**Background**
Film crews and survey teams carry a camera drone to the site by car and on foot. They need a folding six-rotor drone, 850 mm between opposite motors, with landing legs that retract in flight so that the camera can look all round. It is sold almost ready to fly, as a mid-priced product.

**Goals**
- Carry a 1.5 kg gimbal and camera, with total thrust at least 1.8 times the loaded weight.
- Weigh no more than 4.6 kg with battery and without payload.
- Fold by hand, without tools, into a case 650 x 650 x 450 mm inside. A released arm must not drop.
- Give a lens 60 mm below the payload rails a clear horizon with the legs up.
- Leave 240 mm free under the frame with the legs down.
- Keep the legs up or down if their drive loses power.

**Constraints**
- About 300 aircraft a year.
- Each arm's folding joint holds 15 N m in the direction of thrust.
- Landings reach twice the loaded weight, shared by both sides.
- Batteries are six-cell 22.2 V, 10 Ah packs, up to 177 x 66 x 58 mm and 1.4 kg.
- Customers' payloads clamp to two rails, 10 mm in diameter and 110 mm apart.
- Replacement motors use four M3 screws on a 25 mm circle.
- A short circuit in one arm must leave the other five rotors running.
- It flies outdoors in dry weather and may be caught in a light shower.
- The maker has an assembly bench and buys from the usual trade: moulders, casters, machine shops, tube and sheet cutters, printers, benders, board assemblers and finishers.

# The design

**What 850 mm leaves for the rotors**

On a six-rotor frame the neighbouring motors stand as far apart as each stands from the centre, 425 mm. A 17 inch propeller (432 mm) would strike its neighbour. I take 15 inch, 381 mm, which leaves 44 mm between tips. A 12 inch propeller needs about a quarter more power for the same lift.

The blades are meant to give 22 N a rotor for 0.44 N m at 6,900 rpm, or 0.44 x 723 = 318 W at the shaft. A 4114 outrunner of 500 W and 380 rpm/V covers that directly. It is rated for 0.35 N m continuously and 0.55 at peak, so full thrust is for bursts. Loaded hover needs about 11 N a rotor, half the torque.

**Folding into the case**

Open, the aircraft sweeps 1,231 mm. Arms that swing sideways lose: the pivots are 141 mm apart and the arms 284 mm long, so each, folded along the hub, would lie across the next hinge. Arms that fold upward would stand about 670 mm high, and thrust would try to fold them. At 15 N m and 41 mm above the pivot, the latch would then carry 366 N.

So the arms fold down, through 77 degrees. Thrust turns each arm further up, and I let it press two horns on the arm's root against ribs in the hinge cheeks. At 15 N m that is 15,000 / (2 x 29) = 260 N a side. The latch pin only stops the arm from dropping: 0.92 N m of arm weight over a lever of 38 mm is 24 N. The latch is a sprung rocker with a thumb button. The horns' catch faces stand square to the line from the rocker's pivot to its pin, so load cannot lift it.

Two nested pairs of disc springs press the cheeks on the pivot bushes' flanges with 1,000 N. With friction of 0.25 on two faces at a mean radius of 4.1 mm, they brake the arm with 2.0 N m. Single discs would give 1.0 N m, only a tenth above the arm's weight. The four discs stand 2.5 mm high, so the pivot screw's shoulder is made to 41 mm. Raising an arm takes 2.0 + 0.9 = 2.9 N m, about 10 N at the pod. Folded, the root's tails rest on a 4 mm pin between the cheeks.

With the pods hanging, a rigid propeller 381 mm long would hit its neighbour or the floor in most positions, so each blade swings on a 6 mm boss in a yoke. At full speed a blade of about 7.7 g pulls with some 390 N, which is 17 MPa in its eye before the notch and the mould's weld line are counted. An overspeed spin must prove the blades before release.

**Hub and arms**

Two plates, 2 and 3 mm thick and 44 mm apart, hold six pairs of cheeks. The plates and tubes are phenolic laminate: it routes and saws cleanly, does not conduct and does not screen the aerials. The top plate is closed over the boards: windows there would save 27 g, but let a shower fall on them. The arm tube is 22 mm with a 1 mm wall. The 15 N m case gives 13.3 N m at the root's mouth, and 13,300 / 331 mm3 = 40 MPa.

Stiffness is the price of this material. At 7 GPa the pod rises about 4.5 mm at full thrust. A 16 mm tube of the same wall would move 12 mm. Carbon tube of the same section would cut the movement to a fraction, and it fits the same sockets and clamps. It is my first change if the arms ring in flight.

Roots, cheeks and blades are glass-filled nylon. An aircraft has six of each, or six of each hand, so each of these moulds makes 1,800 a year, which pays for it. The leg sockets and skid tees are moulded too, at 600 a year each, and repay their moulds more slowly. The walls of roots and cheeks get 0.6 degrees of draft, and the tube sockets are bored straight afterwards for an even 0.1 mm of epoxy. A coiled pin clocks the tube in each socket and backs up its bond.

In the pod, two halves sawn from one aluminium extrusion grip the tube. Four M2.5 screws draw them and the motor mount together. The speed controller is bonded below, where a gap pad leads its heat into the cover.

**Legs that lock without power**

A servo straight on the leg's pivot loses. Landing at twice 6.66 kg puts 65 N on each skid, 135 mm outside the pivot: 8.8 N m against a 1.6 N m servo. Instead the servo turns a 12 mm crank through two equal gears, and a link works the leg 22 mm from its pivot. The crank passes a dead centre at both ends of its 200 degree swing and rests on one fixed spacer. Landing load presses it harder on that stop, and a tension spring adds 0.1 N m. Lifting takes at most 1.1 N x 303 mm = 0.33 N m.

The folded side arms hang 2 degrees off the legs, so the legs may move only with the arms open.

The leg frames, crank, link and pinch clamps are milled aluminium: their bores and threads need machining anyway, and 600 to 1,200 of each a year do not repay a casting die as well.

**Balance and supply**

The battery hangs on its own tray 66.5 mm behind the centre, against the gimbal in front. The moments cancel with the gimbal's bar 1.4 x 66.5 / 1.5 = 62 mm forward. I set the bar at 136 mm for a freer view, which moves the loaded aircraft's centre of mass about 17 mm forward. The front rotors then work harder. The bar's clamps slide, so the user can choose.

Full thrust draws about 110 A. The pack has a 150 A fuse, and an anti-spark plug is the main switch. The power board gives each arm a 30 A fuse and an XT60 plug. The leads cross each fold hinge inside the root, gripped by a rubber disc, with 20 mm of slack left in the hub when the arm is up.

**Assembly and service**

Hinges, arms and retracts are built as units on the bench. Hinges, boards and retracts go onto the lower plate, then the arms hang on their pivot screws, and every lead in the hub is plugged in before the top plate closes the hub. Tray, rails and battery follow. With the top plate off, an arm comes away after its power and signal plugs and one pivot screw; four screws open a pod from below.

**Check against the brief**

The model that follows doesn't yet have the cut in mass that I ask for, and this holds up its release.

- Span 850 mm, payload rails (10 mm, 110 mm apart), motor face (four M3 on a 25 mm circle), battery size and voltage (177 x 66 x 58 mm, 1.4 kg, 22.2 V): met.
- Thrust: met on the blades' calculated 22 N. 6 x 22 / (6.66 x 9.81) = 2.0, against 1.8. A thrust stand must still confirm the 22 N.
- Carrying 1.5 kg: at twice its weight each rail sees 14.7 x 104 / 58 = 26 MPa at its front hanger; to be tested with the landing.
- Mass: missed. I estimate hub 1.34, arms 1.64, rotors 0.56, legs 0.22 and battery 1.40, together 5.16 kg, about an eighth over. Hub and arms must come down from 2.98 to 2.42 kg, the pods' aluminium first. Its shells, clamps, mounts and covers weigh only 6 x 75 g = 0.45 kg, so other pieces must give too; which ones has to be worked out, and it may cost stiffness.
- Case: met, at about 574 x 525 x 410 mm over yokes and hinge ears, in 650 x 650 x 450.
- Folding without tools: met, with a thumb button and about 10 N at the pod for each arm. Released arm: to be tested, because friction varies. The nested disc springs hold the arm down to a friction of 0.12, where single ones would let go at 0.23. The cheeks need a creep test under 1,000 N.
- Clear horizon: met. The raised skids' sleeves stay 282 mm above the floor line and the lowest clamp lug 271; the lens is at 224.
- Room under the frame: met, 271 mm at the rail clamps' lugs where 240 is asked.
- Legs hold without power: met by the geometry, 9 degrees past centre when down and 7 when up.
- 15 N m at the hinge: tube and ribs work out at about 40 MPa each; to be tested on a moulded hinge.
- Landing at twice the weight: the skid sees 32.5 x 159 / 136 = 38 MPa and the leg tube 21; to be tested.
- Short circuit in one arm: fused separately; to be tested.
- Light shower: the speed controllers are sealed, the pods drain and the servos are a splash-proof type. The top plate shelters the boards, and its windows for the thumb buttons lie 57 mm outside the power board. The boards in the hub need a protective coating that spares barometer and contacts; it isn't in the model yet, and the board assembler must add it. But the motors and plugs have no seals, and the hub's sides are open; to be tested.
- Volume: the processes suit 300 a year. Price: not costed; that has to be done before release.

design.py (build123d, millimetres) builds the pieces and their assembly, and ends with product, the parts list, where each made piece names the folder of its shop programs. Its other words: bodies: what moves as one, the first standing still; joins: how the copies of a body hold; joints: a tree, each at 0 in the pose drawn; stops: copies that meet at the end of a range; loops: pins that close a linkage; couples: gears, screws, belts and cables; springs: their two ends; cables: drawn only; order: each copy with the way it comes from, and how far; show: about six seconds of the product at work; carries: the load of its use; yearly: how many are made in a year; spec: the ratings, loads, sizes and flows of such a product; drives: what moves each axis; tools: tool points with their payload; balances: it walks, flies, swims or balances. Part 1 of 3:

FILE: design.py
"""Folding hexacopter, 850 mm span, with retracting legs. It stands folded, with its front toward -y."""
import math
from functools import cache

from build123d import *


# ---------------------------------------------------------------- general
ARMS = 6
DRAFT = 0.6  # on all moulded walls
SHUT_OFF = 5  # on faces along which one half of a mould shuts on the other
LEAD_IN = 0.3
PITCH = {2.5: 0.45, 3: 0.5, 4: 0.7}
CLEAR = {2.5: 2.9, 3: 3.4, 4: 4.2}
SNUG_M3, FINE_M3 = 3.1, 3.2  # holes for screws that locate, and in thin metal and boards
PRESS, RUN = -0.02, 0.05  # reamed holes for bought pins, against the pin's size
TUBE_D, TUBE_WALL, SOCKET_D, BOND = 22, 1, 26.6, 0.2  # bonded tubes have 0.1 of epoxy all round
CORED_BORE, SOCKET_BORE = 22, TUBE_D + BOND  # sockets are moulded with draft and bored straight
TUBE_PIN_D, TUBE_PIN_L, SKID_PIN_L = 3, 26, 20  # coiled pins clock the bonded tubes and back the epoxy up

# ---------------------------------------------------------------- hub
TOP_Z, TOP_T, STACK, LOWER_T = 400, 2, 44, 3
LOWER_Z = TOP_Z - TOP_T - STACK  # upper face of the lower plate
HUB_FLAT, TAB_W, TOP_TAB_R, LOWER_TAB_R, PLATE_FILLET = 108, 39, 135.5, 130.5, 2
LOWER_WINDOW = (44, 64, 17, 20)  # inner and outer radius, inner and outer width
MAST_LUG = (121, 46, 22)  # reach, root width, tip width
MAST_HOLES, MAST_HOLES_R = 13, 106.5
SPARE_HOLE_D = 2
LEAD_SLOT_Y, LEAD_SLOT, LEAD_SLOT_PITCH = 52, (14, 9), 20
SERVO_LEAD_AT, SERVO_LEAD_D, GROMMET_WALL = (72, -6.5), 13, 1.5  # the grommet's bore passes a servo's plug
TAB_NOTCH = (25.5, 24.4)  # room in the lower plate for the arm root's tails: reach from the pivot, width
BUTTON_WINDOW_R, BUTTON_WINDOW = 107, (15, 12.6)

# ---------------------------------------------------------------- fold hinge: x outward from the pivot, z up
SPAN, PIVOT_R, PIVOT_Z, TUBE_RISE = 850, 141, 360, 20
FOLD = 77  # the stop holds the side pods 2 degrees off the legs
ARM_L = SPAN / 2 - PIVOT_R
CHEEK_LOW, CHEEK_HIGH = LOWER_Z - PIVOT_Z, TOP_Z - TOP_T - PIVOT_Z
CHEEK_BACK, CHEEK_FRONT, CHEEK_OUT, CHEEK_SKIN, CHEEK_PAD = -38, 4.5, 18.8, 2.6, 4.5
CHEEK_SCREWS_X, CHEEK_BOSS, CHEEK_BOSS_L, CHEEK_PILOT, CHEEK_RIB = (-33, -15.5), 6.6, 10, 2.3, 2
CHEEK_SCREW_Y = CHEEK_OUT - CHEEK_BOSS / 2
CHEEK_WINDOW_AT, CHEEK_WINDOW = (-14.5, 13), (10, 6)
CHEEK_RECESS, CHEEK_RECESS_DEPTH = [(2, 34), (-34, 8), (2, 8)], 1
EAR = (-4.5, 6.5, 33, 50)  # x and z limits
STOP_RIB_T, STOP_RIB_H, STOP_RIB_LOW = 3.2, 9.5, 20.3
STOP_PIN_D, STOP_PIN_L, STOP_PIN_R, STOP_PIN_ANGLE = 4, 32, 21, 111  # the folded arm rests on this pin, which both cheeks carry
STOP_PAD_D, STOP_PAD_H, HANG_DROP = 9, 5, 6
TAIL_LANE, TAIL_L, TAIL_TOP, ROOT_HUB = (7.3, 11.7), 23, 8.4, (6, 14, 9)  # the root's two tails, and the pads round its pivot
TAIL_JOG = (3, 7)  # between these reaches a tail steps inward, past the cheek's screw boss
PIVOT_D, PIVOT_HOLE, PAD_LEAD_IN, M3_WASHER_T, M4_WASHER_T = 4, 4.1, 0.5, 0.5, 0.8
PIVOT_SHOULDER, PIVOT_THREAD = 41, 7  # the shoulder ends inside the far washer, so the nut sets the disc springs
PIVOT_BUSH_D, PIVOT_BUSH_GRIP, FLANGE_D, FLANGE_T, SIDE_PLAY = 7, 0.06, 12, 0.7, 0.1
DISC, DISC_FITTED = (10, 4.2, 0.6), 0.66  # nested pairs put 1,000 N on the flanges and brake the arm with 2.0 N m, against 0.92 of its weight
ROOT_HALF = CHEEK_OUT - CHEEK_PAD - SIDE_PLAY - FLANGE_T
HORN_T, HORN_W, HORN_TIP, HEEL = 5, 4.4, 42.5, 10.3
HORN_BRACE = (4, 36.5)  # lets the horns bear a hand on the latched arm
HORN_RAMP = (2.8, 4)  # lifts the catch pin as the arm is raised
GUSSET_T, GUSSET_L, ROOT_L = 3.4, 24, 33
ROOT_SEAM_AT, ROOT_SEAM = (4, 9), (1.2, 0.6)  # where it begins; width and depth
ROOT_LIP, ROOT_LIP_BORE, ROOT_PIN_X = 2, 17.5, 18  # the lip passes the arm's plug and keeps the lead grip in the tube
GRIP_D, GRIP_T, GRIP_SLOT, GRIP_SLIT, LEAD_DROP = 20.4, 3, (10.6, 3.2), 0.6, 5.4  # it holds the leads below the root's pin

# ---------------------------------------------------------------- latch: a rocker under the top plate
LATCH_PIVOT, CATCH, LATCH_TRAVEL = (-21.5, 33), (1, 41), 10
LATCH_W, LATCH_BOTTOM, LATCH_BACK, NOSE_R = 12, 29, 35, 4.5
BUTTON_X, BUTTON_R, BUTTON_TOP = -32.5, 5, 47
LATCH_PIN_D, LATCH_PIN_L, CATCH_PLAY = 3, 36, 0.15
CATCH_ARM = math.dist(LATCH_PIVOT, CATCH)
CATCH_ANGLE = math.degrees(math.atan2(CATCH[1] - LATCH_PIVOT[1], CATCH[0] - LATCH_PIVOT[0]))
SPRING_X, SPRING_SEAT, SPRING_POCKET = -11.5, 31, 4.6
SPRING_D, SPRING_WIRE, SPRING_COILS, SPRING_FREE = 4, 0.45, 5, 9.5
SPRING_FITTED = CHEEK_HIGH - SPRING_SEAT

# ---------------------------------------------------------------- pod: z along the motor, from the tube's axis
POD_D, POD_BORE, POD_LOW, POD_HIGH, POD_INSERT_D = 54, 51.6, -22, 21.5, 51.5
POD_SCREWS, POD_SCREW_ANGLE, POD_THREAD, SHELL_HOLE, TUBE_HOLE = 4, 45, 4.5, 2.7, TUBE_D + 0.4
CLAMP_H, CLAMP_GAP, CLAMP_BODY_W, CLAMP_EAR, CLAMP_EDGE, CLAMP_SCREWS = 13, 0.3, 23, 8, 2.5, (16, 28)
CLAMP_L, CLAMP_W = (v + 2 * CLAMP_EDGE for v in CLAMP_SCREWS)
CLAMP_PIN = (2, 4)  # it enters the tube and sets the motor upright
TUBE_PAST, END_BUSH = CLAMP_L / 2, (21.6, 1.2, 5, 18)  # the bush covers the tube's cut edge: flange, its thickness, spigot's length, bore
ARM_TUBE_L = ARM_L + TUBE_PAST - ROOT_LIP
MOUNT_T, MOUNT_CENTRE, MOUNT_SINK, MOUNT_VENT = 5, 9, 6.8, (19.5, 6, 46)  # vent: radius, width, angle
COVER_H, COVER_FLOOR, COVER_BORE = 5, 1.2, 44
DRAINS, DRAIN_D, DRAIN_R = 4, 4, 19.5  # they let water out and cooling air in
ESC, GAP_PAD = (36, 22, 6), (30, 18)
PHASE_PLUG, PHASE_BODY, PHASE_NOSE, PHASE_PLUG_L, PHASE_PITCH, PHASE_Z = (15.4, 6), 9, 6.5, 9.4, 4.8, 2  # beside the clamps

# ---------------------------------------------------------------- 4114 outrunner: z from the mount's face
MOTOR_Z = CLAMP_H + MOUNT_T
CAN_D, CAN_BORE, CAN_LOW, CAN_HIGH = 46.5, 44.5, 6.8, 28
MOTOR_PCD, BASE_HUB_D, BASE_FLANGE = 25, 32, (3.5, 6)
BASE_VENT, LEAD_SLEEVE, LEAD_SLEEVE_BORE, LEAD_SLEEVE_Z = (19, 4.5, 44), (19, 4.7, 44.6), (19, 3.5, 41), (-6, 6.5)  # the phase leads pass one vent in a sleeve
STATOR_D, STATOR_H, STATOR_Z, STATOR_BORE, SLOTS, POLES, AIR_GAP = 41, 14, 10.5, 14, 24, 22, 0.3
STATOR_SHOULDER_D, WINDING = 17, (11.5, 19, 2.4)  # winding: inner and outer radius, overhang
BEARING_BORE, BEARING_D, BEARING_W, BASE_H, BASE_RELIEF = 4, 11, 4, 25.5, 9.5  # 694ZZ
INNER_RING_D, BALL_CIRCLE, BALL_D, RING_GAP = 6.5, 7.5, 1.6, 0.05
BEARING_SEAT, JOURNAL_D = 10.99, 3.99  # the outer rings are pressed in; the ground journal slides in the inner rings, so the wave washer can preload them
BELL_SPIGOT_Z, BELL_RIM_Z, BELL_ROOF_Z, BELL_TOP_Z, BELL_SEAT_Z = STATOR_Z + STATOR_H, 29, 29.5, 32.5, 35  # the magnets stop on the spigot
BELL_BORE, BELL_ROOF_D, BELL_TOP_D, BELL_SEAT_D, BELL_VENT, BELL_VENTS = 42, 20, 32, 18, (18.4, 3.6, 44), 6
GLUE_GAP = 0.03
SHAFT_COLLAR_D, SHAFT_SEAT_D, PRELOAD_GAP = 6, 4.5, 0.5  # the bell is pressed down to the collar; a wave washer under the collar takes up the end play
SHAFT_LOW, SHAFT_HIGH, CLIP_GROOVE_D, CLIP_T, END_PLAY = -2.2, 39, 3.2, 0.6, 0.05  # grooves for DIN 6799 3.2
CLIP_GROOVE_W = CLIP_T + END_PLAY
CLIP_GROOVES_Z = (-CLIP_GROOVE_W, BELL_SEAT_Z + 0.15)  # the lower clip passes the thrust to the bearing; the upper one holds the bell if its fit slackens when hot

# ---------------------------------------------------------------- folding propeller, 15 x 5.2 inch
PROP_D, PROP_PITCH, BLADE_PIVOT, PROP_SCREWS = 381, 132, 23.5, 12  # 4 mm pilot, two M3 12 apart
YOKE_T, YOKE_GAP, YOKE_HUB_R, YOKE_TIP_R, YOKE_BOSS_D, YOKE_BLOCK = 2, 4.6, 10, 5.5, 6, 16.2
YOKE_WINDOW, CLIP_ROOM = (10, 17.5, 9, 6.4), (7.6, 1)
EYE_D, EYE_T, NECK_W, NECK_L = 12, 4, 10.4, 10
EDGE_LAND = 0.8  # the blade's edges keep a land, so that the mould fills
CAMBER = 0.05  # of the chord: 22 N of thrust for 0.44 N m at 6900 rpm
BLADE_L = PROP_D / 2 - BLADE_PIVOT
BLADE_ROWS = [  # place along the blade, chord, thickness, how far the chord lies back, share of the full twist
    (9, 10, 3.6, 0, 0), (14, 10.2, 3.6, 0, 0.08), (22, 11, 3.5, 0.2, 0.4), (32, 13.5, 3.4, 0.6, 0.8), (44, 17.5, 3.2, 1.2, 1),
    (56, 21, 3, 1.7, 1), (72, 22, 2.7, 1.9, 1), (90, 21, 2.4, 1.7, 1), (110, 19, 2.1, 1.4, 1), (130, 16.5, 1.8, 1, 1),
    (149, 14, 1.5, 0.6, 1), (BLADE_L, 11.5, 1.3, 0.2, 1)]
BLADE_LEAN = [(0, 0), (-8, -8), (6, 6), (0, 0), (4, 4), (-9, -10)]

# ---------------------------------------------------------------- retracting legs: x outward, z above the floor
LEG_PIVOT, SKID_AT, CRANK_AT = (71, 285), (206, 14), (112, 310)
LEG_L = math.dist(LEG_PIVOT, SKID_AT)
LEG_ANGLE = math.degrees(math.atan2(SKID_AT[1] - LEG_PIVOT[1], SKID_AT[0] - LEG_PIVOT[0]))
MODULE, TEETH, GEAR_W, BACKLASH, GEAR_LINE = 1.25, 23, 6, 0.12, 69
GEAR_HUB_D, SPLINE_PLAY, GEAR_RECESS_D = 12, 0.03, 7.2
SPLINE, SPLINE_L = (25, 5.4, 5.9), 4  # the 25-tooth spline of standard servos
LEG_PIN_AT, CRANK_R, LINK_L, LINK_BOW, RETRACT = 22, 12, 42.7, 11.5, 200  # the leg swings 66 degrees, to 2 above level
CRANK_W, CRANK_HUB_R, CRANK_ELBOW, CRANK_CHAMFER = 12, 6.5, 90, 0.5
LINK_W, LINK_END_R, FORK_W, FORK_DEPTH, FORK_CORNER, LINK_PIN_D, LEG_PIN_L = 20, 4, 12.4, 24.5, 3.2, 4, 28
CRANK_SHAFT_D, SHAFT_PLAY, CRANK_SHAFT_HEAD, BUSH_D, CROSS_PIN = 6, 0.04, (17, 3), 8, (2, 12)
LOCK_ARM, LOCK_REACH, LOCK_Y = 6, 42, 27  # the lock spring's pin on the shaft's head, its anchor from the shaft, its plane
LOCK_D, LOCK_WIRE, LOCK_COILS, LOCK_FREE = 7, 1, 23, 29.5  # 100 N mm on the crank at either stop
HOOK_PIN_D, HOOK_NECK, HOOK_PIN_L, HOOK_ANCHOR_L = 3, (2, 1.2, 1.6), 8, 12  # DIN 1469; neck: diameter, width, distance from the end
FRAME_IN, FRAME_T, FRAME_TOP_SCREWS, FRAME_FOOT_SCREW, FRAME_THREAD, SPACER_D = 15, 5, (60, 82), 50, 8, 7
FRAME_INNER_EDGE, FRAME_BELLY = [(55, LOWER_Z - LOWER_T), (54, 318)], [(57.5, 295), (66, 277), (76, 277), (124, 302), (131, 310)]
FRAME_WINDOW = [(60, 305), (60, 336), (70, 336), (73, 323), (99, 319), (99, 304), (76, 294)]
CRADLE_PLAY, CRADLE_POST = 0.5, 8.5
SERVO, SERVO_OFFSET, SERVO_HOLES, SERVO_FLANGE, SERVO_NOSE, SERVO_LEAD_Y = (40, 20, 37), 10, (48, 10), (54, 2.5, 27), 10, 3  # standard servo case
FORK_L, FORK_HALF, FORK_T, FORK_END_R, FORK_ROOT_W, SOCKET_FLOOR, LEG_SOCKET_L, SOCKET_PIN_AT = 34, 14.8, 4.2, 7.5, 20, 3, 68, 52
COLLAR_AT, COLLAR_W, COLLAR_D = 113, 8, 26
TEE_H, TEE_SEAT, TEE_FOOT_D, TEE_BOSS_D, TEE_BOSS_L, TEE_PIN_Z = 35, 12, 16, 17, 32, 27
TEE_D, TEE_SHOULDER_Z = 27.4, 8  # the wall keeps its full thickness to below the socket's floor
TEE_FLANGE, TEE_RIB_T = (29.6, 2), 3
TEE_PAD_D, TEE_PADS = 7.6, ((0, 10.5), (TEE_PIN_Z, 15))  # round the two pins: height and reach
LEG_TUBE_FROM = FORK_L + SOCKET_FLOOR
LEG_TUBE_L = LEG_L - TEE_SEAT - LEG_TUBE_FROM
SKID_D, SKID_WALL, SKID_L, SLEEVE_D, SLEEVE_L, SLEEVE_BORE = 12, 2, 424, 28, 76, 11.2

# ---------------------------------------------------------------- trays, payload rails and electrics
TRAY_Z, TRAY_T, TRAY_W, TRAY_FRONT, TRAY_BACK, TRAY_NOTCH = 300, 2, 116, -39, 31, (55, 21)
TRAY_BAY, TRAY_STEP = 15, 5  # half width and depth of the bay in its front edge
TRAY_WINDOW_AT, TRAY_WINDOW = (14.5, 2.5), (12, 22)
TRAY_SLOTS, TRAY_SLOT_W = [((29, 1.5), 24, 0), ((43, -2), 22, 20)], 5  # centre, length, lean
RAIL_X, RAIL_Z, RAIL_D, RAIL_L, RAIL_FRONT = 55, 284, 10, 212, -181
HANGERS_Y, HANGER_SCREWS_X, HANGER_W, HANGER_FOOT, HANGER_BACK = (-32, 26.5), (24, 37), 7, 4.5, 3
RING_D, PINCH_SLIT, PINCH_LUG, PINCH_REACH = 15, 2.5, 3.8, 6.5  # pinch clamps: lug height and reach beyond the bore
BAR_Y, BAR_Z, BAR_D, BAR_L, BAR_CLAMP_W, BAR_CAP = -136, 295, 8, 154, 11, (10.5, 9)
BATTERY, BATTERY_Y, STRAP_X, STRAP_W, STRAP_T = (177, 66, 58), 66.5, 45, 20, 1
BATTERY_POST, BATTERY_POSTS, BATTERY_LUG, BATTERY_WINDOW = 65, ((68.5, 29), (28, 103.5)), 5, (38, 46, 5)  # the battery's tray hangs on four posts
POST_SLEEVE = (7.2, 6.2, BATTERY_POST - 2)  # keeps the posts' corners off the pack
BATTERY_Z = LOWER_Z - LOWER_T - BATTERY_POST
BOARD_D, BOARD_T, BOARD_POST, STACK_R = 84, 1.6, 5, 18
BOARD_Z, BOARD_TOP = LOWER_Z + BOARD_POST, LOWER_Z + BOARD_POST + BOARD_T
CONTROLLER_POST, GEL_PAD = (8, 8), (8, 5)  # on three pads the controller rings at 35 Hz, half the rotors' rate in hover
CONTROLLER, CONTROLLER_Z = (44, 44, 8), BOARD_TOP + CONTROLLER_POST[1] + GEL_PAD[1]
SIGNAL_PLUG, SIGNAL_PLUG_L, SIGNAL_PLUG_IN = (8, 3), 14, 6
PORTS = {  # the controller's sockets: the side's bearing and the place along it
    "arm 1": (0, 0), "arm 2": (90, -15), "arm 3": (90, 15), "arm 4": (180, 0), "arm 5": (270, -15), "arm 6": (270, 15),
    "right servo": (0, -11), "left servo": (180, 11), "receiver": (90, 0), "+6V": (180, -11), "+5V": (270, -5), "compass": (270, 5)}
RECEIVER, RECEIVER_Y = (32, 18, 7), 70
COMPASS = (20, 16, 4)  # under the top plate's front lug, where the paired leads leave 2 uT in hover
FEED_ANGLE, FEED_PITCH, BATTERY_PAD, WIRE_HOLE = 30, 10, (3, 6), 4.4  # the battery's leads come in side by side between two arms
PLUG_W, PLUG_H, PLUG_R, PLUG_L, PLUG_NOSE = 24, 16, 98, 18, (20, 12, 10)  # the battery's plug meets its socket at PLUG_R
PLUG_SOCKET_L, PLUG_EARS, PLUG_SCREWS = 20, (41, 8, 3), (16.5, 8)
XT60, XT60_PITCH, XT60_BODY, XT60_NOSE, XT60_PLUG, PLUG_WALL = (15.5, 8.2), 7.2, 9, 7.7, 16, 0.9  # AMASS XT60
XT60_R, XT60_PINS_R, XT60_HOLE = 41, 33.35, 2.7  # the arm sockets' shoulders and pins
SUPPLY_LEADS, SUPPLY_R, SUPPLY_PITCH = {"+5V": (270, 3), "+6V": (150, 2)}, 36, 4.6  # the board's leads to the controller: bearing and cores
MAIN_WIRE, ARM_WIRE, PHASE_WIRE, SIGNAL_WIRE = 6.5, 3.5, 2.8, 1.3  # 8, 14, 16 and 24 AWG

BOTTOM = (Align.CENTER, Align.CENTER, Align.MIN)
HANGING = (Align.CENTER, Align.CENTER, Align.MAX)


def polar(r, angle, centre=(0, 0)):
    return centre[0] + r * math.cos(math.radians(angle)), centre[1] + r * math.sin(math.radians(angle))


def bearing_of(a, b):
    return math.degrees(math.atan2(b[1] - a[1], b[0] - a[0]))


def taper(length, angle=DRAFT):
    return length * math.tan(math.radians(angle))


SERVO_AT = polar(MODULE * TEETH, GEAR_LINE, CRANK_AT)
LEG_PIN = polar(LEG_PIN_AT, LEG_ANGLE, LEG_PIVOT)
REACH = math.dist(CRANK_AT, LEG_PIN)
CRANK_ANGLE = bearing_of(CRANK_AT, LEG_PIN) + math.degrees(math.acos((REACH**2 + CRANK_R**2 - LINK_L**2) / (2 * REACH * CRANK_R)))
CRANK_PIN = polar(CRANK_R, CRANK_ANGLE, CRANK_AT)
CRANK_STOP_ANGLE = (360 - RETRACT - CRANK_ELBOW) / 2
CRANK_STOP_R = (CRANK_HUB_R + SPACER_D / 2) / math.cos(math.acos((CRANK_HUB_R - LINK_END_R) / CRANK_R) - math.radians(CRANK_STOP_ANGLE))
CRANK_STOP = polar(CRANK_STOP_R, CRANK_ANGLE + CRANK_ELBOW + CRANK_STOP_ANGLE, CRANK_AT)
LOCK_PIN, LOCK_ANCHOR = polar(-LOCK_ARM, CRANK_ANGLE, CRANK_AT), polar(LOCK_REACH, CRANK_ANGLE - RETRACT / 2, CRANK_AT)
LOCK_ANGLE, LOCK_FITTED = bearing_of(LOCK_PIN, LOCK_ANCHOR), math.dist(LOCK_PIN, LOCK_ANCHOR) - HOOK_PIN_D
SERVO_SCREWS = [(SERVO_AT[0] - SERVO_OFFSET + i * SERVO_HOLES[0] / 2, SERVO_AT[1] + j * SERVO_HOLES[1] / 2) for i in (-1, 1) for j in (-1, 1)]
FRAME_Y, FRAME_OUT = FRAME_IN + FRAME_T / 2, FRAME_IN + FRAME_T
SERVO_Y = -FRAME_OUT - SERVO_FLANGE[1]  # the servo drops into its cradle from above, its lead between the frames; M4 screws in its flange's holes set the gears' distance within 0.1
GEAR_Y = SERVO_Y - SERVO_NOSE
GEAR_HUB_L = -GEAR_Y - FRAME_OUT - 0.2
GEAR_PIN_Y = GEAR_Y + GEAR_HUB_L / 2

STOP_PIN = polar(STOP_PIN_R, STOP_PIN_ANGLE)

# A blade swings until its neck meets the corner of the yoke's block.
YOKE_SLOPE = math.asin((YOKE_HUB_R - YOKE_TIP_R) / BLADE_PIVOT)
YOKE_CORNER = (YOKE_BLOCK - BLADE_PIVOT, (YOKE_HUB_R - YOKE_BLOCK * math.sin(YOKE_SLOPE)) / math.cos(YOKE_SLOPE))
BLADE_SWING = bearing_of((0, 0), YOKE_CORNER) - math.degrees(math.asin(NECK_W / 2 / math.hypot(*YOKE_CORNER)))


# ================================================================ sketches and cutters that several pieces share
def outline(points, radius=0):
    with BuildSketch() as s:
        Polygon(*points, align=None)
        if radius:
            fillet(s.vertices(), radius)
    face = s.sketch.face()
    return face if face.normal_at().Z > 0 else -face


def trapezoid(inner, outer, inner_w, outer_w, radius=0):
    return outline([(inner, -inner_w / 2), (outer, -outer_w / 2), (outer, outer_w / 2), (inner, inner_w / 2)], radius)


def lever(r0, r1, length):
    """Two circles on the x axis and the tangents between them."""
    turn = math.degrees(math.acos((r0 - r1) / length))
    a, b = polar(r0, turn), polar(r1, turn, (length, 0))
    with BuildSketch() as s:
        with BuildLine():
            ThreePointArc(a, (-r0, 0), (a[0], -a[1]))
            Line((a[0], -a[1]), (b[0], -b[1]))
            ThreePointArc((b[0], -b[1]), (length + r1, 0), b)
            Line(b, a)
        make_face()
    return s.sketch.face()


def vents(size, count, start=0):
    """Curved slots on a circle."""
    radius, width, angle = size
    half = angle / 2 - math.degrees(width / 2 / radius)
    with BuildSketch() as s:
        for k in range(count):
            middle = start + k * 360 / count
            arc = Edge.make_three_point_arc(*(polar(radius, middle + i * half) for i in (-1, 0, 1)))
            SlotArc(arc, width)
    return s.sketch


def turned(profile):
    """A solid of revolution about z from (radius, z) corners."""
    with BuildPart() as p:
        with BuildSketch(Plane.XZ):
            add(outline(profile))
        revolve(axis=Axis.Z)
    return p.part


@cache
def blind_thread(d, depth):
    """Cutter for a blind tapped hole that goes down from z = 0, with the drill's run-on and point."""
    core, deep = (d - PITCH[d]) / 2, depth + 2 * PITCH[d]
    return turned([(0, 1), (d / 2, 1), (d / 2, -depth), (core, -depth), (core, -deep), (0, -deep - 0.6 * core)])


def seat(d, low, high):
    """Cuts a bore through the part in work, with a lead-in at both ends."""
    r, c = d / 2, LEAD_IN
    add(turned([(0, low), (r + c, low), (r, low + c), (r, high - c), (r + c, high), (0, high)]), mode=Mode.SUBTRACT)


def sleeve(d, bore, low, high):
    """A thin tube with a lead-in at its upper mouth."""
    return turned([(bore / 2, low), (d / 2, low), (d / 2, high), (bore / 2 + LEAD_IN, high), (bore / 2, high - LEAD_IN)])


def facing(origin, direction, x_dir=None):
    """A place whose z axis points along direction."""
    return Location(Plane(origin, x_dir, direction) if x_dir else Plane(origin, z_dir=direction))


def cross_hole(origin, direction, d, length=120):
    with Locations(facing(origin, direction)):
        Cylinder(d / 2, length, mode=Mode.SUBTRACT)


def pod_screw_places(radius, z):
    angles = [POD_SCREW_ANGLE + k * 360 / POD_SCREWS for k in range(POD_SCREWS)]
    return [facing((*polar(radius, a), z), (*polar(1, a), 0)) for a in angles]


def tube(d, bore, length, holes=()):
    with BuildPart() as p:
        with BuildSketch():
            Circle(d / 2)
            Circle(bore / 2, mode=Mode.SUBTRACT)
        extrude(amount=length)
        for z, direction, size in holes:
            cross_hole((0, 0, z), direction, size)
    return p.part


def socket_core(depth):
    """The mould's core of a tube socket, from its floor at z = 0 to its mouth, with a lead-in."""
    r = CORED_BORE / 2
    return turned([(0, 0), (r - taper(depth), 0), (r, depth - 0.7), (r + 0.7, depth), (0, depth)])


# ================================================================ hub plates
def hub_outline(tab_r):
    with BuildSketch() as s:
        RegularPolygon(HUB_FLAT, ARMS, major_radius=False)
        with PolarLocations(tab_r / 2, ARMS):
            Rectangle(tab_r, TAB_W)
    return s.sketch


def cheek_screw_points():
    return [(Rot(0, 0, k * 360 / ARMS) * Pos(PIVOT_R + x, side * CHEEK_SCREW_Y)).position for k in range(ARMS) for x in CHEEK_SCREWS_X for side in (1, -1)]


FRAME_SCREW_POINTS = [(s * x, j * FRAME_Y) for s in (1, -1) for x in FRAME_TOP_SCREWS for j in (1, -1)]
FOOT_SCREW_POINTS = [(s * FRAME_FOOT_SCREW, j * FRAME_Y) for s in (1, -1) for j in (1, -1)]
HANGER_SCREW_POINTS = [(s * x, y) for s in (1, -1) for y in HANGERS_Y for x in HANGER_SCREWS_X]
BATTERY_POST_POINTS = [(s * x, y) for s in (1, -1) for x, y in BATTERY_POSTS]
PLUG_SCREW_POINTS = [polar(s * PLUG_SCREWS[0], FEED_ANGLE + 90, polar(PLUG_R - PLUG_SCREWS[1], FEED_ANGLE)) for s in (1, -1)]
SERVO_LEAD_POINTS = [(s * SERVO_LEAD_AT[0], SERVO_LEAD_AT[1]) for s in (1, -1)]
STACK_POINTS = [polar(STACK_R, FEED_ANGLE + angle) for angle in (60, 180, 300)]


def make_top_plate():
    """Closed over the boards, to keep a shower off them."""
    with BuildPart() as p:
        with BuildSketch() as s:
            add(hub_outline(TOP_TAB_R))
            with PolarLocations(0, 2, 90):
                add(trapezoid(HUB_FLAT, *MAST_LUG))
            fillet(s.vertices(), PLATE_FILLET)
            with PolarLocations(BUTTON_WINDOW_R, ARMS):
                RectangleRounded(*BUTTON_WINDOW, 1.1, mode=Mode.SUBTRACT)
        extrude(amount=TOP_T)
        with Locations(*cheek_screw_points()):
            Hole(SNUG_M3 / 2)
        with PolarLocations(MAST_HOLES_R, 2, 90), GridLocations(MAST_HOLES, MAST_HOLES, 2, 2):
            Hole(SNUG_M3 / 2)
        with PolarLocations(MAST_HOLES_R, 2, 90):
            Hole(SPARE_HOLE_D / 2)
    return p.part


def make_lower_plate():
    with BuildPart() as p:
        with BuildSketch() as s:
            add(hub_outline(LOWER_TAB_R))
            with PolarLocations(PIVOT_R, ARMS):
                Rectangle(2 * TAB_NOTCH[0], TAB_NOTCH[1], mode=Mode.SUBTRACT)
            fillet(s.vertices(), PLATE_FILLET)
            with PolarLocations(0, 2, 30), PolarLocations(0, 2, 0, 240):
                add(trapezoid(*LOWER_WINDOW, PLATE_FILLET), mode=Mode.SUBTRACT)
            with GridLocations(LEAD_SLOT_PITCH, 2 * LEAD_SLOT_Y, 2, 2):
                SlotOverall(*LEAD_SLOT, mode=Mode.SUBTRACT)
        extrude(amount=LOWER_T)
        with Locations(*cheek_screw_points()):
            Hole(SNUG_M3 / 2)
        with Locations(*FRAME_SCREW_POINTS):
            Hole(CLEAR[2.5] / 2)
        with Locations(*STACK_POINTS, *PLUG_SCREW_POINTS, *BATTERY_POST_POINTS):
            Hole(CLEAR[3] / 2)
        with Locations(*SERVO_LEAD_POINTS):
            Hole(SERVO_LEAD_D / 2)
    return p.part


def make_tray():
    half, (notch_x, notch_y) = TRAY_W / 2, TRAY_NOTCH
    right = [(TRAY_BAY, TRAY_FRONT + TRAY_STEP), (TRAY_BAY + TRAY_STEP, TRAY_FRONT), (half, TRAY_FRONT), (half, -notch_y - TRAY_STEP), (notch_x, -notch_y),
             (notch_x, notch_y), (half, notch_y + TRAY_STEP), (half, TRAY_BACK)]
    with BuildPart() as p:
        with BuildSketch():
            add(outline(right + [(-x, y) for x, y in reversed(right)], PLATE_FILLET))
            for s in (1, -1):
                with Locations((s * TRAY_WINDOW_AT[0], TRAY_WINDOW_AT[1])):
                    RectangleRounded(*TRAY_WINDOW, PLATE_FILLET, mode=Mode.SUBTRACT)
                for (x, y), length, lean in TRAY_SLOTS:
                    with Locations((s * x, y)):
                        SlotOverall(length, TRAY_SLOT_W, rotation=90 + s * lean, mode=Mode.SUBTRACT)
        extrude(amount=TRAY_T)
        with Locations(*HANGER_SCREW_POINTS, *FOOT_SCREW_POINTS):
            Hole(CLEAR[2.5] / 2)
    return p.part


def make_battery_tray():
    """As wide as the pack, which slides in from the right; the straps go round both, between the lugs."""
    (front_x, front_y), (rear_x, rear_y), lug = *BATTERY_POSTS, BATTERY_LUG
    front, rear = (BATTERY_Y + s * BATTERY[1] / 2 for s in (-1, 1))
    right = [(front_x - lug, front), (front_x - lug, front_y - lug), (front_x + lug, front_y - lug), (front_x + lug, rear), (rear_x + lug, rear), (rear_x + lug, rear_y + lug)]
    with BuildPart() as p:
        with BuildSketch():
            add(outline(right + [(-x, y) for x, y in reversed(right)], PLATE_FILLET))
            with Locations((0, BATTERY_Y)), GridLocations(STRAP_X, 0, 3, 1):
                RectangleRounded(*BATTERY_WINDOW, mode=Mode.SUBTRACT)
        extrude(amount=TRAY_T)
        with Locations(*BATTERY_POST_POINTS):
            Hole(CLEAR[3] / 2)
    return p.part


# ================================================================ fold hinge
def cheek_pilot_places():
    return [facing((x, y, CHEEK_BOSS / 2), (0, way, 0)) for y, way in ((CHEEK_HIGH, 1), (CHEEK_LOW, -1)) for x in CHEEK_SCREWS_X]


def cheek_pilot():
    """The cored hole for a thread-forming screw."""
    return turned([(0, 0), (CHEEK_PILOT / 2 + taper(CHEEK_BOSS_L), 0), (CHEEK_PILOT / 2, -CHEEK_BOSS_L), (0, -CHEEK_BOSS_L)])


def cheek_outer_hollows():
    """The recess in the outer face, and the lead-in for the pivot screw."""
    r = PIVOT_HOLE / 2
    return [extrude(outline(CHEEK_RECESS, 1), CHEEK_RECESS_DEPTH, mode=Mode.PRIVATE), turned([(0, 0), (r + LEAD_IN, 0), (r, LEAD_IN), (0, LEAD_IN)])]


def make_left_cheek():
    """Outer face on z = 0, ribs above it. The stop rib bears the arm's thrust on its front, and backs the stop pin with its foot."""
    back, low, high, rib, boss = CHEEK_BACK, CHEEK_LOW, CHEEK_HIGH, CHEEK_RIB, CHEEK_BOSS
    inner_x, outer_x = CHEEK_SCREWS_X
    box = lambda x0, x1, y0, y1: outline([(x0, y0), (x1, y0), (x1, y1), (x0, y1)])
    pad = -low - 0.05
    lifted = polar(CATCH_ARM, CATCH_ANGLE + LATCH_TRAVEL, LATCH_PIVOT)
    with BuildPart() as p:
        extrude(box(back, 0, low, high), CHEEK_SKIN, taper=DRAFT)
        extrude(box(CHEEK_FRONT - 6.5, CHEEK_FRONT, 0, high), CHEEK_PAD - 0.5, taper=DRAFT)
        add(turned([(0, 0), (pad, 0), (pad - taper(CHEEK_PAD), CHEEK_PAD - PAD_LEAD_IN), (pad - PAD_LEAD_IN, CHEEK_PAD), (0, CHEEK_PAD)]))
        with BuildSketch():
            with Locations(STOP_PIN):
                Circle(STOP_PAD_D / 2)
        extrude(amount=STOP_PAD_H, taper=DRAFT)
        extrude(outline([(EAR[0], EAR[2]), (EAR[1], EAR[2]), (EAR[1], EAR[3]), (EAR[0], EAR[3])], 3), CHEEK_PAD - 0.2, taper=DRAFT)
        extrude(box(-HORN_T - STOP_RIB_T, -HORN_T, STOP_RIB_LOW, high), STOP_RIB_H, taper=DRAFT)
        for shape in (box(back, back + rib, low, high), box(back, outer_x + boss / 2, low, low + rib), box(back, -HORN_T - 1, high - rib, high),
                      box(back, inner_x + boss / 2, low, low + CHEEK_BOSS_L), box(outer_x - boss / 2, outer_x + boss / 2, low, low + CHEEK_BOSS_L),
                      box(back, inner_x + boss / 2, high - CHEEK_BOSS_L, high), box(outer_x - boss / 2, outer_x + boss / 2, high - CHEEK_BOSS_L, high),
                      box(outer_x + 2, -HORN_T - 1, high - CHEEK_BOSS_L, high - CHEEK_BOSS_L + rib)):
            extrude(shape, boss, taper=DRAFT)
        extrude(box(LATCH_PIVOT[0] - 3.5, outer_x - 2, LATCH_PIVOT[1] - 3.5, high - 1), CHEEK_PAD, taper=DRAFT)
        add(cheek_outer_hollows(), mode=Mode.SUBTRACT)
        with Locations((*STOP_PIN, CHEEK_SKIN)):
            Cylinder((STOP_PIN_D + RUN) / 2, STOP_RIB_H, align=BOTTOM, mode=Mode.SUBTRACT)
        with BuildSketch(Plane.XY.offset(STOP_RIB_H)):
            with Locations(CHEEK_WINDOW_AT):
                SlotOverall(*CHEEK_WINDOW)
            Circle(PIVOT_HOLE / 2)
            with Locations(LATCH_PIVOT):
                Circle((LATCH_PIN_D + 0.2) / 2)
        extrude(amount=-STOP_RIB_H, mode=Mode.SUBTRACT)
        with BuildSketch():
            with Locations(Pos((Vector(CATCH) + Vector(lifted)) / 2)):
                SlotOverall(math.dist(CATCH, lifted) + LATCH_PIN_D + 0.05, LATCH_PIN_D + 0.3, rotation=bearing_of(CATCH, lifted))
        extrude(amount=CHEEK_PAD, taper=-DRAFT, mode=Mode.SUBTRACT)
        with Locations(*cheek_pilot_places()):
            add(cheek_pilot(), mode=Mode.SUBTRACT)
    return p.part


def make_right_cheek():
    with BuildPart() as p:
        add(mirror(make_left_cheek(), Plane.XY, mode=Mode.PRIVATE))
    return p.part


def make_latch():
    """A thumb on the button lifts the nose, and with it the catch pin, over the arm's horns."""
    button_low, neck_x = BUTTON_TOP - BUTTON_R, CATCH[0] - NOSE_R
    chin = polar(NOSE_R, -45, CATCH)
    with BuildPart() as p:
        with BuildSketch() as s:
            with BuildLine():
                Polyline((BUTTON_X - BUTTON_R, button_low), (BUTTON_X - BUTTON_R, LATCH_BOTTOM), (chin[0] - chin[1] + LATCH_BOTTOM, LATCH_BOTTOM), chin)
                ThreePointArc(chin, polar(NOSE_R, 90, CATCH), (neck_x, CATCH[1]))
                Polyline((neck_x, CATCH[1]), (neck_x, LATCH_BACK), (SPRING_X - 4, LATCH_BACK), (LATCH_PIVOT[0], LATCH_BACK + 1.5), (BUTTON_X + BUTTON_R, LATCH_BACK + 1.5), (BUTTON_X + BUTTON_R, button_low))
                ThreePointArc((BUTTON_X + BUTTON_R, button_low), (BUTTON_X, BUTTON_TOP), (BUTTON_X - BUTTON_R, button_low))
            make_face()
            fillet(s.vertices().filter_by_position(Axis.Y, 0, LATCH_BACK + 2), 2.1)
        extrude(amount=LATCH_W / 2, both=True)
        with Locations(LATCH_PIVOT, CATCH):
            seat(LATCH_PIN_D + PRESS, -LATCH_W / 2, LATCH_W / 2)
        with Locations(facing((SPRING_X, SPRING_SEAT, 0), (0, 1, 0))):
            Cylinder(SPRING_POCKET / 2, SPRING_FITTED, align=BOTTOM, mode=Mode.SUBTRACT)
    return p.part


def make_latch_spring():
    return tube(SPRING_D, SPRING_D - 2 * SPRING_WIRE, SPRING_FITTED)


CATCH_TOUCH, CATCH_SLOPE = polar(-LATCH_PIN_D / 2 - CATCH_PLAY, CATCH_ANGLE, CATCH), math.tan(math.radians(CATCH_ANGLE))
CATCH_FACE = [(0, CATCH_TOUCH[1] + CATCH_TOUCH[0] / CATCH_SLOPE), (CATCH_TOUCH[0] - (HORN_TIP - CATCH_TOUCH[1]) * CATCH_SLOPE, HORN_TIP)]  # square to the latch, so load can't lift it


ROOT_SOCKET = facing((ROOT_LIP, 0, TUBE_RISE), (1, 0, 0), (0, 0, 1))


def root_lip_core():
    """The way for the leads through the lip, with a lead-in for their grip."""
    r = ROOT_LIP_BORE / 2
    return turned([(0, 0), (r, 0), (r, LEAD_IN - ROOT_LIP), (r + LEAD_IN, -ROOT_LIP), (0, -ROOT_LIP)])


HORN_IN = ROOT_HALF - HORN_W
TAIL_STEP = [(-TAIL_JOG[1], TAIL_LANE[0]), (-TAIL_JOG[0], HORN_IN - taper(TAIL_JOG[0], SHUT_OFF)), (0, HORN_IN)]  # a tail's inner face, seen from above


def tail_outline():
    """It reaches back under the stop pin, and cradles it when the arm hangs."""
    centre, r = polar(STOP_PIN_R, STOP_PIN_ANGLE + FOLD), STOP_PIN_D / 2
    cradle = [polar(r, angle, centre) for angle in (-10, -50, DRAFT - 90)]
    with BuildSketch() as s:
        with BuildLine():
            Polyline(cradle[2], (-TAIL_L, cradle[2][1] - taper(TAIL_L + centre[0])), (-TAIL_L, taper(TAIL_L) - HEEL), (0, -HEEL), (0, TAIL_TOP), (-HORN_T, TAIL_TOP - taper(HORN_T, SHUT_OFF)), cradle[0])
            ThreePointArc(*cradle)
        make_face()
    return s.sketch.face()


def arm_root_moulding():
    """The root as it leaves the mould: x along the arm from the pivot, parted at x = 0."""
    horn = outline([(0, -HEEL), *CATCH_FACE, (HORN_RAMP[0] - HORN_T, HORN_TIP - 0.1), (-HORN_T, HORN_TIP - HORN_RAMP[1]), (-HORN_T, taper(HORN_T) - HEEL)])
    gusset = outline([(0, -HEEL), (GUSSET_L, 6), (GUSSET_L, TUBE_RISE + 7), (HORN_BRACE[0], TUBE_RISE + 9), (0, HORN_BRACE[1])])
    (seam_x, seam_z), (seam_w, seam_depth) = ROOT_SEAM_AT, ROOT_SEAM
    inner, outer = TAIL_LANE
    with BuildPart() as p:
        with BuildSketch(Plane.YZ):
            with Locations((0, TUBE_RISE)):
                Circle(SOCKET_D / 2)
        extrude(amount=ROOT_L, taper=DRAFT)
        for s in (1, -1):
            wedge = lambda y0, y1, x: outline([(0, s * y1), (x, s * (y1 - taper(abs(x)))), (x, s * (y0 + taper(abs(x)))), (0, s * y0)])
            tail = outline([(0, s * outer), (-TAIL_L, s * (outer - taper(TAIL_L))), (-TAIL_L, s * (inner + taper(TAIL_L - TAIL_JOG[1]))), *((x, s * y) for x, y in TAIL_STEP)])
            for side_view, plan in ((horn, wedge(HORN_IN, ROOT_HALF, -HORN_T)), (gusset, wedge(ROOT_HALF - GUSSET_T, ROOT_HALF, GUSSET_L)),
                                    (trapezoid(0, *ROOT_HUB), wedge(HORN_IN, ROOT_HALF, ROOT_HUB[0])), (tail_outline(), tail)):
                add(extrude(Plane.XZ * side_view, ROOT_HALF + 1, both=True, mode=Mode.PRIVATE) & extrude(plan, 60, both=True, mode=Mode.PRIVATE))
            with BuildSketch(Plane.YZ.offset(seam_x)):
                with Locations((s * ROOT_HALF, seam_z)):
                    Rectangle(2 * seam_depth, seam_w)
            extrude(amount=GUSSET_L - seam_x, taper=-DRAFT, mode=Mode.SUBTRACT)
        with Locations(ROOT_SOCKET):
            add(socket_core(ROOT_L - ROOT_LIP), mode=Mode.SUBTRACT)
            add(root_lip_core(), mode=Mode.SUBTRACT)
    return p.part


def make_arm_root():
    with BuildPart() as p:
        add(arm_root_moulding())
        with Locations(ROOT_SOCKET):
            Cylinder(SOCKET_BORE / 2, ROOT_L, align=BOTTOM, mode=Mode.SUBTRACT)
        cross_hole((0, 0, 0), (0, 1, 0), PIVOT_BUSH_D - PIVOT_BUSH_GRIP)
        cross_hole((ROOT_PIN_X, 0, TUBE_RISE), (0, 1, 0), TUBE_PIN_D)
    return p.part


def make_pivot_bush():
    """Knurled into the root from each side; the two meet in the middle, so the pivot screw squeezes only the cheeks on their flanges."""
    r, bore, rim, c = PIVOT_BUSH_D / 2, (PIVOT_D + RUN) / 2, FLANGE_D / 2, LEAD_IN
    top = ROOT_HALF + FLANGE_T
    return turned([(bore + c, 0), (r - c, 0), (r, c), (r, ROOT_HALF), (rim, ROOT_HALF), (rim, top - c), (rim - c, top), (bore + c, top), (bore, top - c), (bore, c)])


def make_lead_grip():
    """A slit rubber disc, put round the leads and pushed into the tube behind the root's lip. The slit is toward -x."""
    with BuildPart() as p:
        with BuildSketch():
            Circle(GRIP_D / 2)
            with Locations((-LEAD_DROP, 0)):
                SlotOverall(*GRIP_SLOT, rotation=90, mode=Mode.SUBTRACT)
                Rectangle(GRIP_D, GRIP_SLIT, align=(Align.MAX, Align.CENTER), mode=Mode.SUBTRACT)
        extrude(amount=GRIP_T)
    return p.part


ARM_TUBE_HOLES = [(ROOT_PIN_X - ROOT_LIP, (0, 1, 0), TUBE_PIN_D), (ARM_L - ROOT_LIP, (1, 0, 0), CLAMP_PIN[0] + 0.1)]


def make_arm_tube():
    return tube(TUBE_D, TUBE_D - 2 * TUBE_WALL, ARM_TUBE_L, ARM_TUBE_HOLES)


# ================================================================ motor pod
def clamp_section():
    """One half, about the tube's axis: a flat back for motor mount or speed controller, and an ear on each side."""
    with BuildSketch() as s:
        with Locations((0, CLAMP_GAP)):
            Rectangle(CLAMP_BODY_W, CLAMP_H - CLAMP_GAP, align=(Align.CENTER, Align.MIN))
            Rectangle(CLAMP_W, CLAMP_EAR - CLAMP_GAP, align=(Align.CENTER, Align.MIN))
        Circle(TUBE_D / 2, mode=Mode.SUBTRACT)
        fillet([v for v in s.vertices() if abs(v.Y - CLAMP_EAR) > 0.01 or abs(v.X) > CLAMP_BODY_W / 2 + 0.01], 0.5)
    return s.sketch.face()


def make_tube_clamp():
    """Sawn from an extrusion that runs along the tube's axis x."""
    with BuildPart() as p:
        extrude(Plane.YZ * clamp_section(), CLAMP_L / 2, both=True)
        with GridLocations(*CLAMP_SCREWS, 2, 2):
            Hole(CLEAR[2.5] / 2)
        Hole(CLAMP_PIN[0] / 2)
    return p.part


def make_motor_mount():
    with BuildPart() as p:
        with BuildSketch():
            Circle(POD_INSERT_D / 2)
            add(vents(MOUNT_VENT, 4), mode=Mode.SUBTRACT)
        extrude(amount=MOUNT_T)
        Hole(MOUNT_CENTRE / 2)
        with GridLocations(*CLAMP_SCREWS, 2, 2):
            Hole(2.5 / 2)
        with Locations(Rot(180, 0, 0)), PolarLocations(MOTOR_PCD / 2, 4):
            CounterSinkHole(CLEAR[3] / 2, MOUNT_SINK / 2, counter_sink_angle=90)  # for ISO 10642 M3
        with Locations(*pod_screw_places(POD_INSERT_D / 2, MOUNT_T / 2)):
            add(blind_thread(2.5, POD_THREAD), mode=Mode.SUBTRACT)
    return p.part


POD_SCREWS_Z = (CLAMP_H + MOUNT_T / 2, POD_LOW + COVER_H / 2)


def make_pod_shell():
    with BuildPart() as p:
        add(sleeve(POD_D, POD_BORE, POD_LOW, POD_HIGH))
        with Locations(facing((0, 0, 0), (-1, 0, 0))):
            Cylinder(TUBE_HOLE / 2, POD_D, align=BOTTOM, mode=Mode.SUBTRACT)
        for z in POD_SCREWS_Z:
            with Locations(*pod_screw_places(POD_D / 2, z)):
                Cylinder(SHELL_HOLE / 2, 6, mode=Mode.SUBTRACT)
    return p.part


def make_pod_cover():
    """Closes the pod, and takes the speed controller's heat through a gap pad."""
    r = POD_INSERT_D / 2
    with BuildPart() as p:
        add(turned([(0, 0), (r, 0), (r, COVER_H - LEAD_IN), (r - LEAD_IN, COVER_H), (COVER_BORE / 2, COVER_H), (COVER_BORE / 2, COVER_FLOOR), (0, COVER_FLOOR)]))
        with Locations(*pod_screw_places(r, COVER_H / 2)):
            Cylinder(2.5 / 2, 12, mode=Mode.SUBTRACT)
        with PolarLocations(DRAIN_R, DRAINS):
            Hole(DRAIN_D / 2)
    return p.part


# ================================================================ motor
def make_motor_base():
    bore, (flange_low, flange_high) = BEARING_SEAT / 2, BASE_FLANGE
    post = (STATOR_BORE - GLUE_GAP) / 2
    with BuildPart() as p:
        add(turned([(bore + LEAD_IN, 0), (BASE_HUB_D / 2, 0), (BASE_HUB_D / 2, flange_low), (CAN_D / 2, flange_low), (CAN_D / 2, flange_high),
                    (STATOR_SHOULDER_D / 2, flange_high), (STATOR_SHOULDER_D / 2, STATOR_Z), (post, STATOR_Z), (post, BASE_H - LEAD_IN), (post - LEAD_IN, BASE_H),
                    (bore + LEAD_IN, BASE_H), (bore, BASE_H - LEAD_IN), (bore, BASE_H - BEARING_W), (BASE_RELIEF / 2, BASE_H - BEARING_W),
                    (BASE_RELIEF / 2, BEARING_W), (bore, BEARING_W), (bore, LEAD_IN)]))
        extrude(vents(BASE_VENT, 4), flange_high, dir=(0, 0, 1), mode=Mode.SUBTRACT)
        with PolarLocations(MOTOR_PCD / 2, 4):
            Hole(3 / 2)
    return p.part


BELL_OUTSIDE = [(BELL_SEAT_D / 2, BELL_SEAT_Z), (BELL_SEAT_D / 2, BELL_TOP_Z), (BELL_TOP_D / 2, BELL_TOP_Z), (CAN_D / 2, BELL_RIM_Z), (CAN_D / 2, CAN_HIGH)]


def make_bell():
    """With shaft, flux ring and magnets it is spun and trimmed to 0.6 g mm, by epoxy putty inside the ring's skirt."""
    bore, spigot = (SHAFT_SEAT_D + PRESS) / 2, (CAN_BORE - GLUE_GAP) / 2
    with BuildPart() as p:
        add(turned([(bore, BELL_SEAT_Z), *BELL_OUTSIDE, (spigot, CAN_HIGH), (spigot, BELL_SPIGOT_Z + LEAD_IN), (spigot - LEAD_IN, BELL_SPIGOT_Z), (BELL_BORE / 2, BELL_SPIGOT_Z),
                    (BELL_BORE / 2, CAN_HIGH), (BELL_ROOF_D / 2, BELL_ROOF_Z), (bore + LEAD_IN, BELL_ROOF_Z), (bore, BELL_ROOF_Z + LEAD_IN)]))
        extrude(vents(BELL_VENT, BELL_VENTS), BELL_SEAT_Z, dir=(0, 0, 1), mode=Mode.SUBTRACT)
        with GridLocations(PROP_SCREWS, 0, 2, 1):
            Hole(3 / 2)
    return p.part


def make_flux_ring():
    return sleeve(CAN_D, CAN_BORE, 0, CAN_HIGH - CAN_LOW)

def make_motor_shaft():
    """It enters the bell from below; its tip and upper groove are thinner than the seat, and pass freely. The oiled journal slides through both bearings by hand."""
    r, collar, seat_r, c = JOURNAL_D / 2, SHAFT_COLLAR_D / 2, SHAFT_SEAT_D / 2, LEAD_IN
    lower, upper = ([(CLIP_GROOVE_D / 2, z), (CLIP_GROOVE_D / 2, z + CLIP_GROOVE_W), (r, z + CLIP_GROOVE_W)] for z in CLIP_GROOVES_Z)
    collar_z, seat_top = BASE_H + PRELOAD_GAP, CLIP_GROOVES_Z[1]
    return turned([(0, SHAFT_LOW), (r - c, SHAFT_LOW), (r, SHAFT_LOW + c), (r, CLIP_GROOVES_Z[0]), *lower, (r, collar_z), (collar, collar_z), (collar, BELL_ROOF_Z), (seat_r, BELL_ROOF_Z),
                   (seat_r, seat_top - c), (seat_r - c, seat_top), *upper, (r, SHAFT_HIGH - c), (r - c, SHAFT_HIGH), (0, SHAFT_HIGH)])


def make_stator():
    inner, outer, overhang = WINDING
    with BuildPart() as p:
        with BuildSketch():
            Circle(STATOR_D / 2)
            Circle(STATOR_BORE / 2, mode=Mode.SUBTRACT)
            with PolarLocations(STATOR_D / 2, SLOTS, 180 / SLOTS):
                Rectangle(4, 1.2, mode=Mode.SUBTRACT)
        extrude(amount=STATOR_H)
        with BuildSketch(Plane.XY.offset(-overhang)):
            with PolarLocations(0, SLOTS):
                add(trapezoid(inner, outer - 0.6, 2.6, 4.2))
        extrude(amount=STATOR_H + 2 * overhang)
    return p.part


def make_magnet_ring():
    with BuildPart() as p:
        add(tube(CAN_BORE - GLUE_GAP, STATOR_D + 2 * AIR_GAP, STATOR_H))
        with PolarLocations(STATOR_D / 2 + AIR_GAP, POLES):
            Box(1.6, 1, 2 * STATOR_H, mode=Mode.SUBTRACT)
    return p.part


# ================================================================ propeller
def yoke_outline():
    with BuildSketch() as s:
        with PolarLocations(0, 2):
            add(lever(YOKE_HUB_R, YOKE_TIP_R, BLADE_PIVOT))
    return s.sketch


def yoke_windows():
    with BuildSketch() as s:
        with PolarLocations(0, 2):
            add(trapezoid(*YOKE_WINDOW, 1.7))
    return s.sketch


def yoke_raised():
    """The block that stops the blades, and their two pivots."""
    with BuildSketch() as s:
        add(yoke_outline())
        Rectangle(2 * YOKE_BLOCK, 3 * YOKE_HUB_R, mode=Mode.INTERSECT)
        with GridLocations(2 * BLADE_PIVOT, 0, 2, 1):
            Circle(YOKE_BOSS_D / 2)
    return s.sketch


def make_yoke():
    with BuildPart() as p:
        extrude(yoke_outline(), YOKE_T)
        extrude(yoke_raised(), YOKE_T + YOKE_GAP)
        extrude(yoke_windows(), YOKE_T + YOKE_GAP, mode=Mode.SUBTRACT)
        Cylinder(CLIP_ROOM[0] / 2, CLIP_ROOM[1], align=BOTTOM, mode=Mode.SUBTRACT)
        seat(BEARING_BORE + RUN, CLIP_ROOM[1], YOKE_T + YOKE_GAP)
        with GridLocations(PROP_SCREWS, 0, 2, 1):
            Hole(FINE_M3 / 2)
        with GridLocations(2 * BLADE_PIVOT, 0, 2, 1):
            Hole(3 / 2)
    return p.part


def make_yoke_cap():
    with BuildPart() as p:
        with BuildSketch():
            add(yoke_outline())
            add(yoke_windows(), mode=Mode.SUBTRACT)
        extrude(amount=YOKE_T)
        with GridLocations(PROP_SCREWS, 0, 2, 1):
            Hole(FINE_M3 / 2)
        with GridLocations(2 * BLADE_PIVOT, 0, 2, 1):
            Hole(FINE_M3 / 2)
    return p.part


def blade_chord(row):
    """Trailing and leading edge of one row; the twist follows the propeller's pitch."""
    x, chord, _, back, share = row
    twist = share * math.atan(PROP_PITCH / (2 * math.pi * (x + BLADE_PIVOT)))
    return [Vector(x, v * math.cos(twist), v * math.sin(twist)) for v in (-back - chord / 2, -back + chord / 2)]


def blade_section(row):
    """A cambered aerofoil with a land at both edges, which thickens into the square neck."""
    thick, share = row[2], row[4]
    tail, nose = blade_chord(row)
    land = EDGE_LAND * share + (thick - 0.4) * (1 - share)
    belly = ((0, 0), (0.2, 0.45), (0.45, 0.88), (0.68, 1), (0.88, 0.7), (1, 0))
    camber = CAMBER * row[1] * share
    upper, lower = ([tail + (nose - tail) * f + Vector(0, 0, way * (land + (thick - land) * b) / 2 + camber * b) for f, b in belly] for way in (1, -1))
    spots = [f for f, _ in belly]
    return Wire([Edge.make_spline(upper, parameters=spots), Edge.make_line(upper[-1], lower[-1]), Edge.make_spline(lower, parameters=spots), Edge.make_line(lower[0], upper[0])])


def make_ccw_blade():
    """Blades are weighed and fitted in pairs that match within 0.02 g."""
    with BuildPart() as p:
        with BuildSketch():
            Circle(EYE_D / 2)
            Rectangle(NECK_L, NECK_W, align=(Align.MIN, Align.CENTER))
            Circle((YOKE_BOSS_D + 0.2) / 2, mode=Mode.SUBTRACT)
        extrude(amount=EYE_T / 2, both=True)
        add(Solid.make_loft([blade_section(row) for row in BLADE_ROWS]))
    return p.part


def make_cw_blade():
    with BuildPart() as p:
        add(mirror(make_ccw_blade(), Plane.XZ, mode=Mode.PRIVATE))
    return p.part


# ================================================================ retracts
FRAME_TOP = LOWER_Z - LOWER_T


def on_frame(*points):
    """From the aircraft's front view to the leg frame, whose origin is the leg's pivot."""
    return [(x - LEG_PIVOT[0], z - LEG_PIVOT[1]) for x, z in points]


def frame_edge_places():
    *top, foot = on_frame(*((x, FRAME_TOP) for x in FRAME_TOP_SCREWS), (FRAME_FOOT_SCREW, TRAY_Z))
    return [*(facing(at, (0, 1, 0)) for at in top), facing(foot, (0, -1, 0))]


def make_leg_frame():
    """It hangs under the lower plate, stands on the tray, and has a cradle for the servo."""
    inner, outer = (SERVO_AT[0] - SERVO_OFFSET + s * (SERVO[0] / 2 + CRADLE_PLAY) for s in (-1, 1))
    floor, post_top, foot, heel = SERVO_AT[1] - SERVO[1] / 2 - CRADLE_PLAY, SERVO_AT[1] + 9, FRAME_FOOT_SCREW - 3.5, FRAME_BELLY[0][0]
    round_corners = [*FRAME_BELLY, (FRAME_BELLY[-1][0], floor - 5), (outer + CRADLE_POST, floor - 5)]
    with BuildPart() as p:
        with BuildSketch() as s:
            Polygon(*on_frame((foot, TRAY_Z), (heel, TRAY_Z), *round_corners, (outer + CRADLE_POST, post_top), (outer, post_top), (outer, floor), (inner, floor),
                              (inner, FRAME_TOP), *FRAME_INNER_EDGE, (foot, TRAY_Z + FRAME_THREAD + 3)), align=None)
            for corners, radius in ((round_corners, 4), ([(outer, floor), (inner, floor), (heel, TRAY_Z)], 2.1)):
                fillet([v for v in s.vertices() if any(math.dist((v.X, v.Y), c) < 0.01 for c in on_frame(*corners))], radius)
            add(outline(on_frame(*FRAME_WINDOW), 3), mode=Mode.SUBTRACT)
        extrude(amount=FRAME_T / 2, both=True)
        with Locations(*on_frame(LEG_PIVOT, CRANK_STOP)):
            Hole(CLEAR[4] / 2)
        with Locations(*on_frame(CRANK_AT)):
            seat(BUSH_D + PRESS, -FRAME_T / 2, FRAME_T / 2)
        with Locations(*on_frame(*SERVO_SCREWS)):
            Hole(4 / 2)
        with Locations(*on_frame(LOCK_ANCHOR)):
            Hole(HOOK_PIN_D / 2)
        with Locations(*frame_edge_places()):
            add(blind_thread(2.5, FRAME_THREAD), mode=Mode.SUBTRACT)
    return p.part


def make_frame_spacer():
    """Holds the frames apart; one is the leg's pivot, the other the crank's stop."""
    return tube(SPACER_D, 4, 2 * FRAME_IN)


def gear_outline():
    pitch_r = MODULE * TEETH / 2
    base_r, tip_r, root_r = pitch_r * math.cos(math.radians(20)), pitch_r + MODULE, pitch_r - 1.25 * MODULE
    involute = lambda r: math.tan(math.acos(base_r / r)) - math.acos(base_r / r)
    half = lambda r: math.degrees((math.pi * MODULE / 2 - BACKLASH) / 2 / pitch_r + involute(pitch_r) - involute(r))
    radii = [base_r + (tip_r - base_r) * f for f in (0, 0.25, 0.6, 1)]
    edges = []
    for k in range(TEETH):
        middle, step = k * 360 / TEETH, 360 / TEETH
        up, down = ([polar(r, middle + way * half(r)) for r in radii] for way in (-1, 1))
        foot_in, foot_out, next_foot = (polar(root_r, a) for a in (middle - half(base_r), middle + half(base_r), middle + step - half(base_r)))
        edges += [Edge.make_line(foot_in, up[0]), Edge.make_spline([Vector(v) for v in up]), Edge.make_three_point_arc(up[-1], polar(tip_r, middle), down[-1]),
                  Edge.make_spline([Vector(v) for v in reversed(down)]), Edge.make_line(down[0], foot_out), Edge.make_three_point_arc(foot_out, polar(root_r, middle + step / 2), next_foot)]
    return Face(Wire(edges))
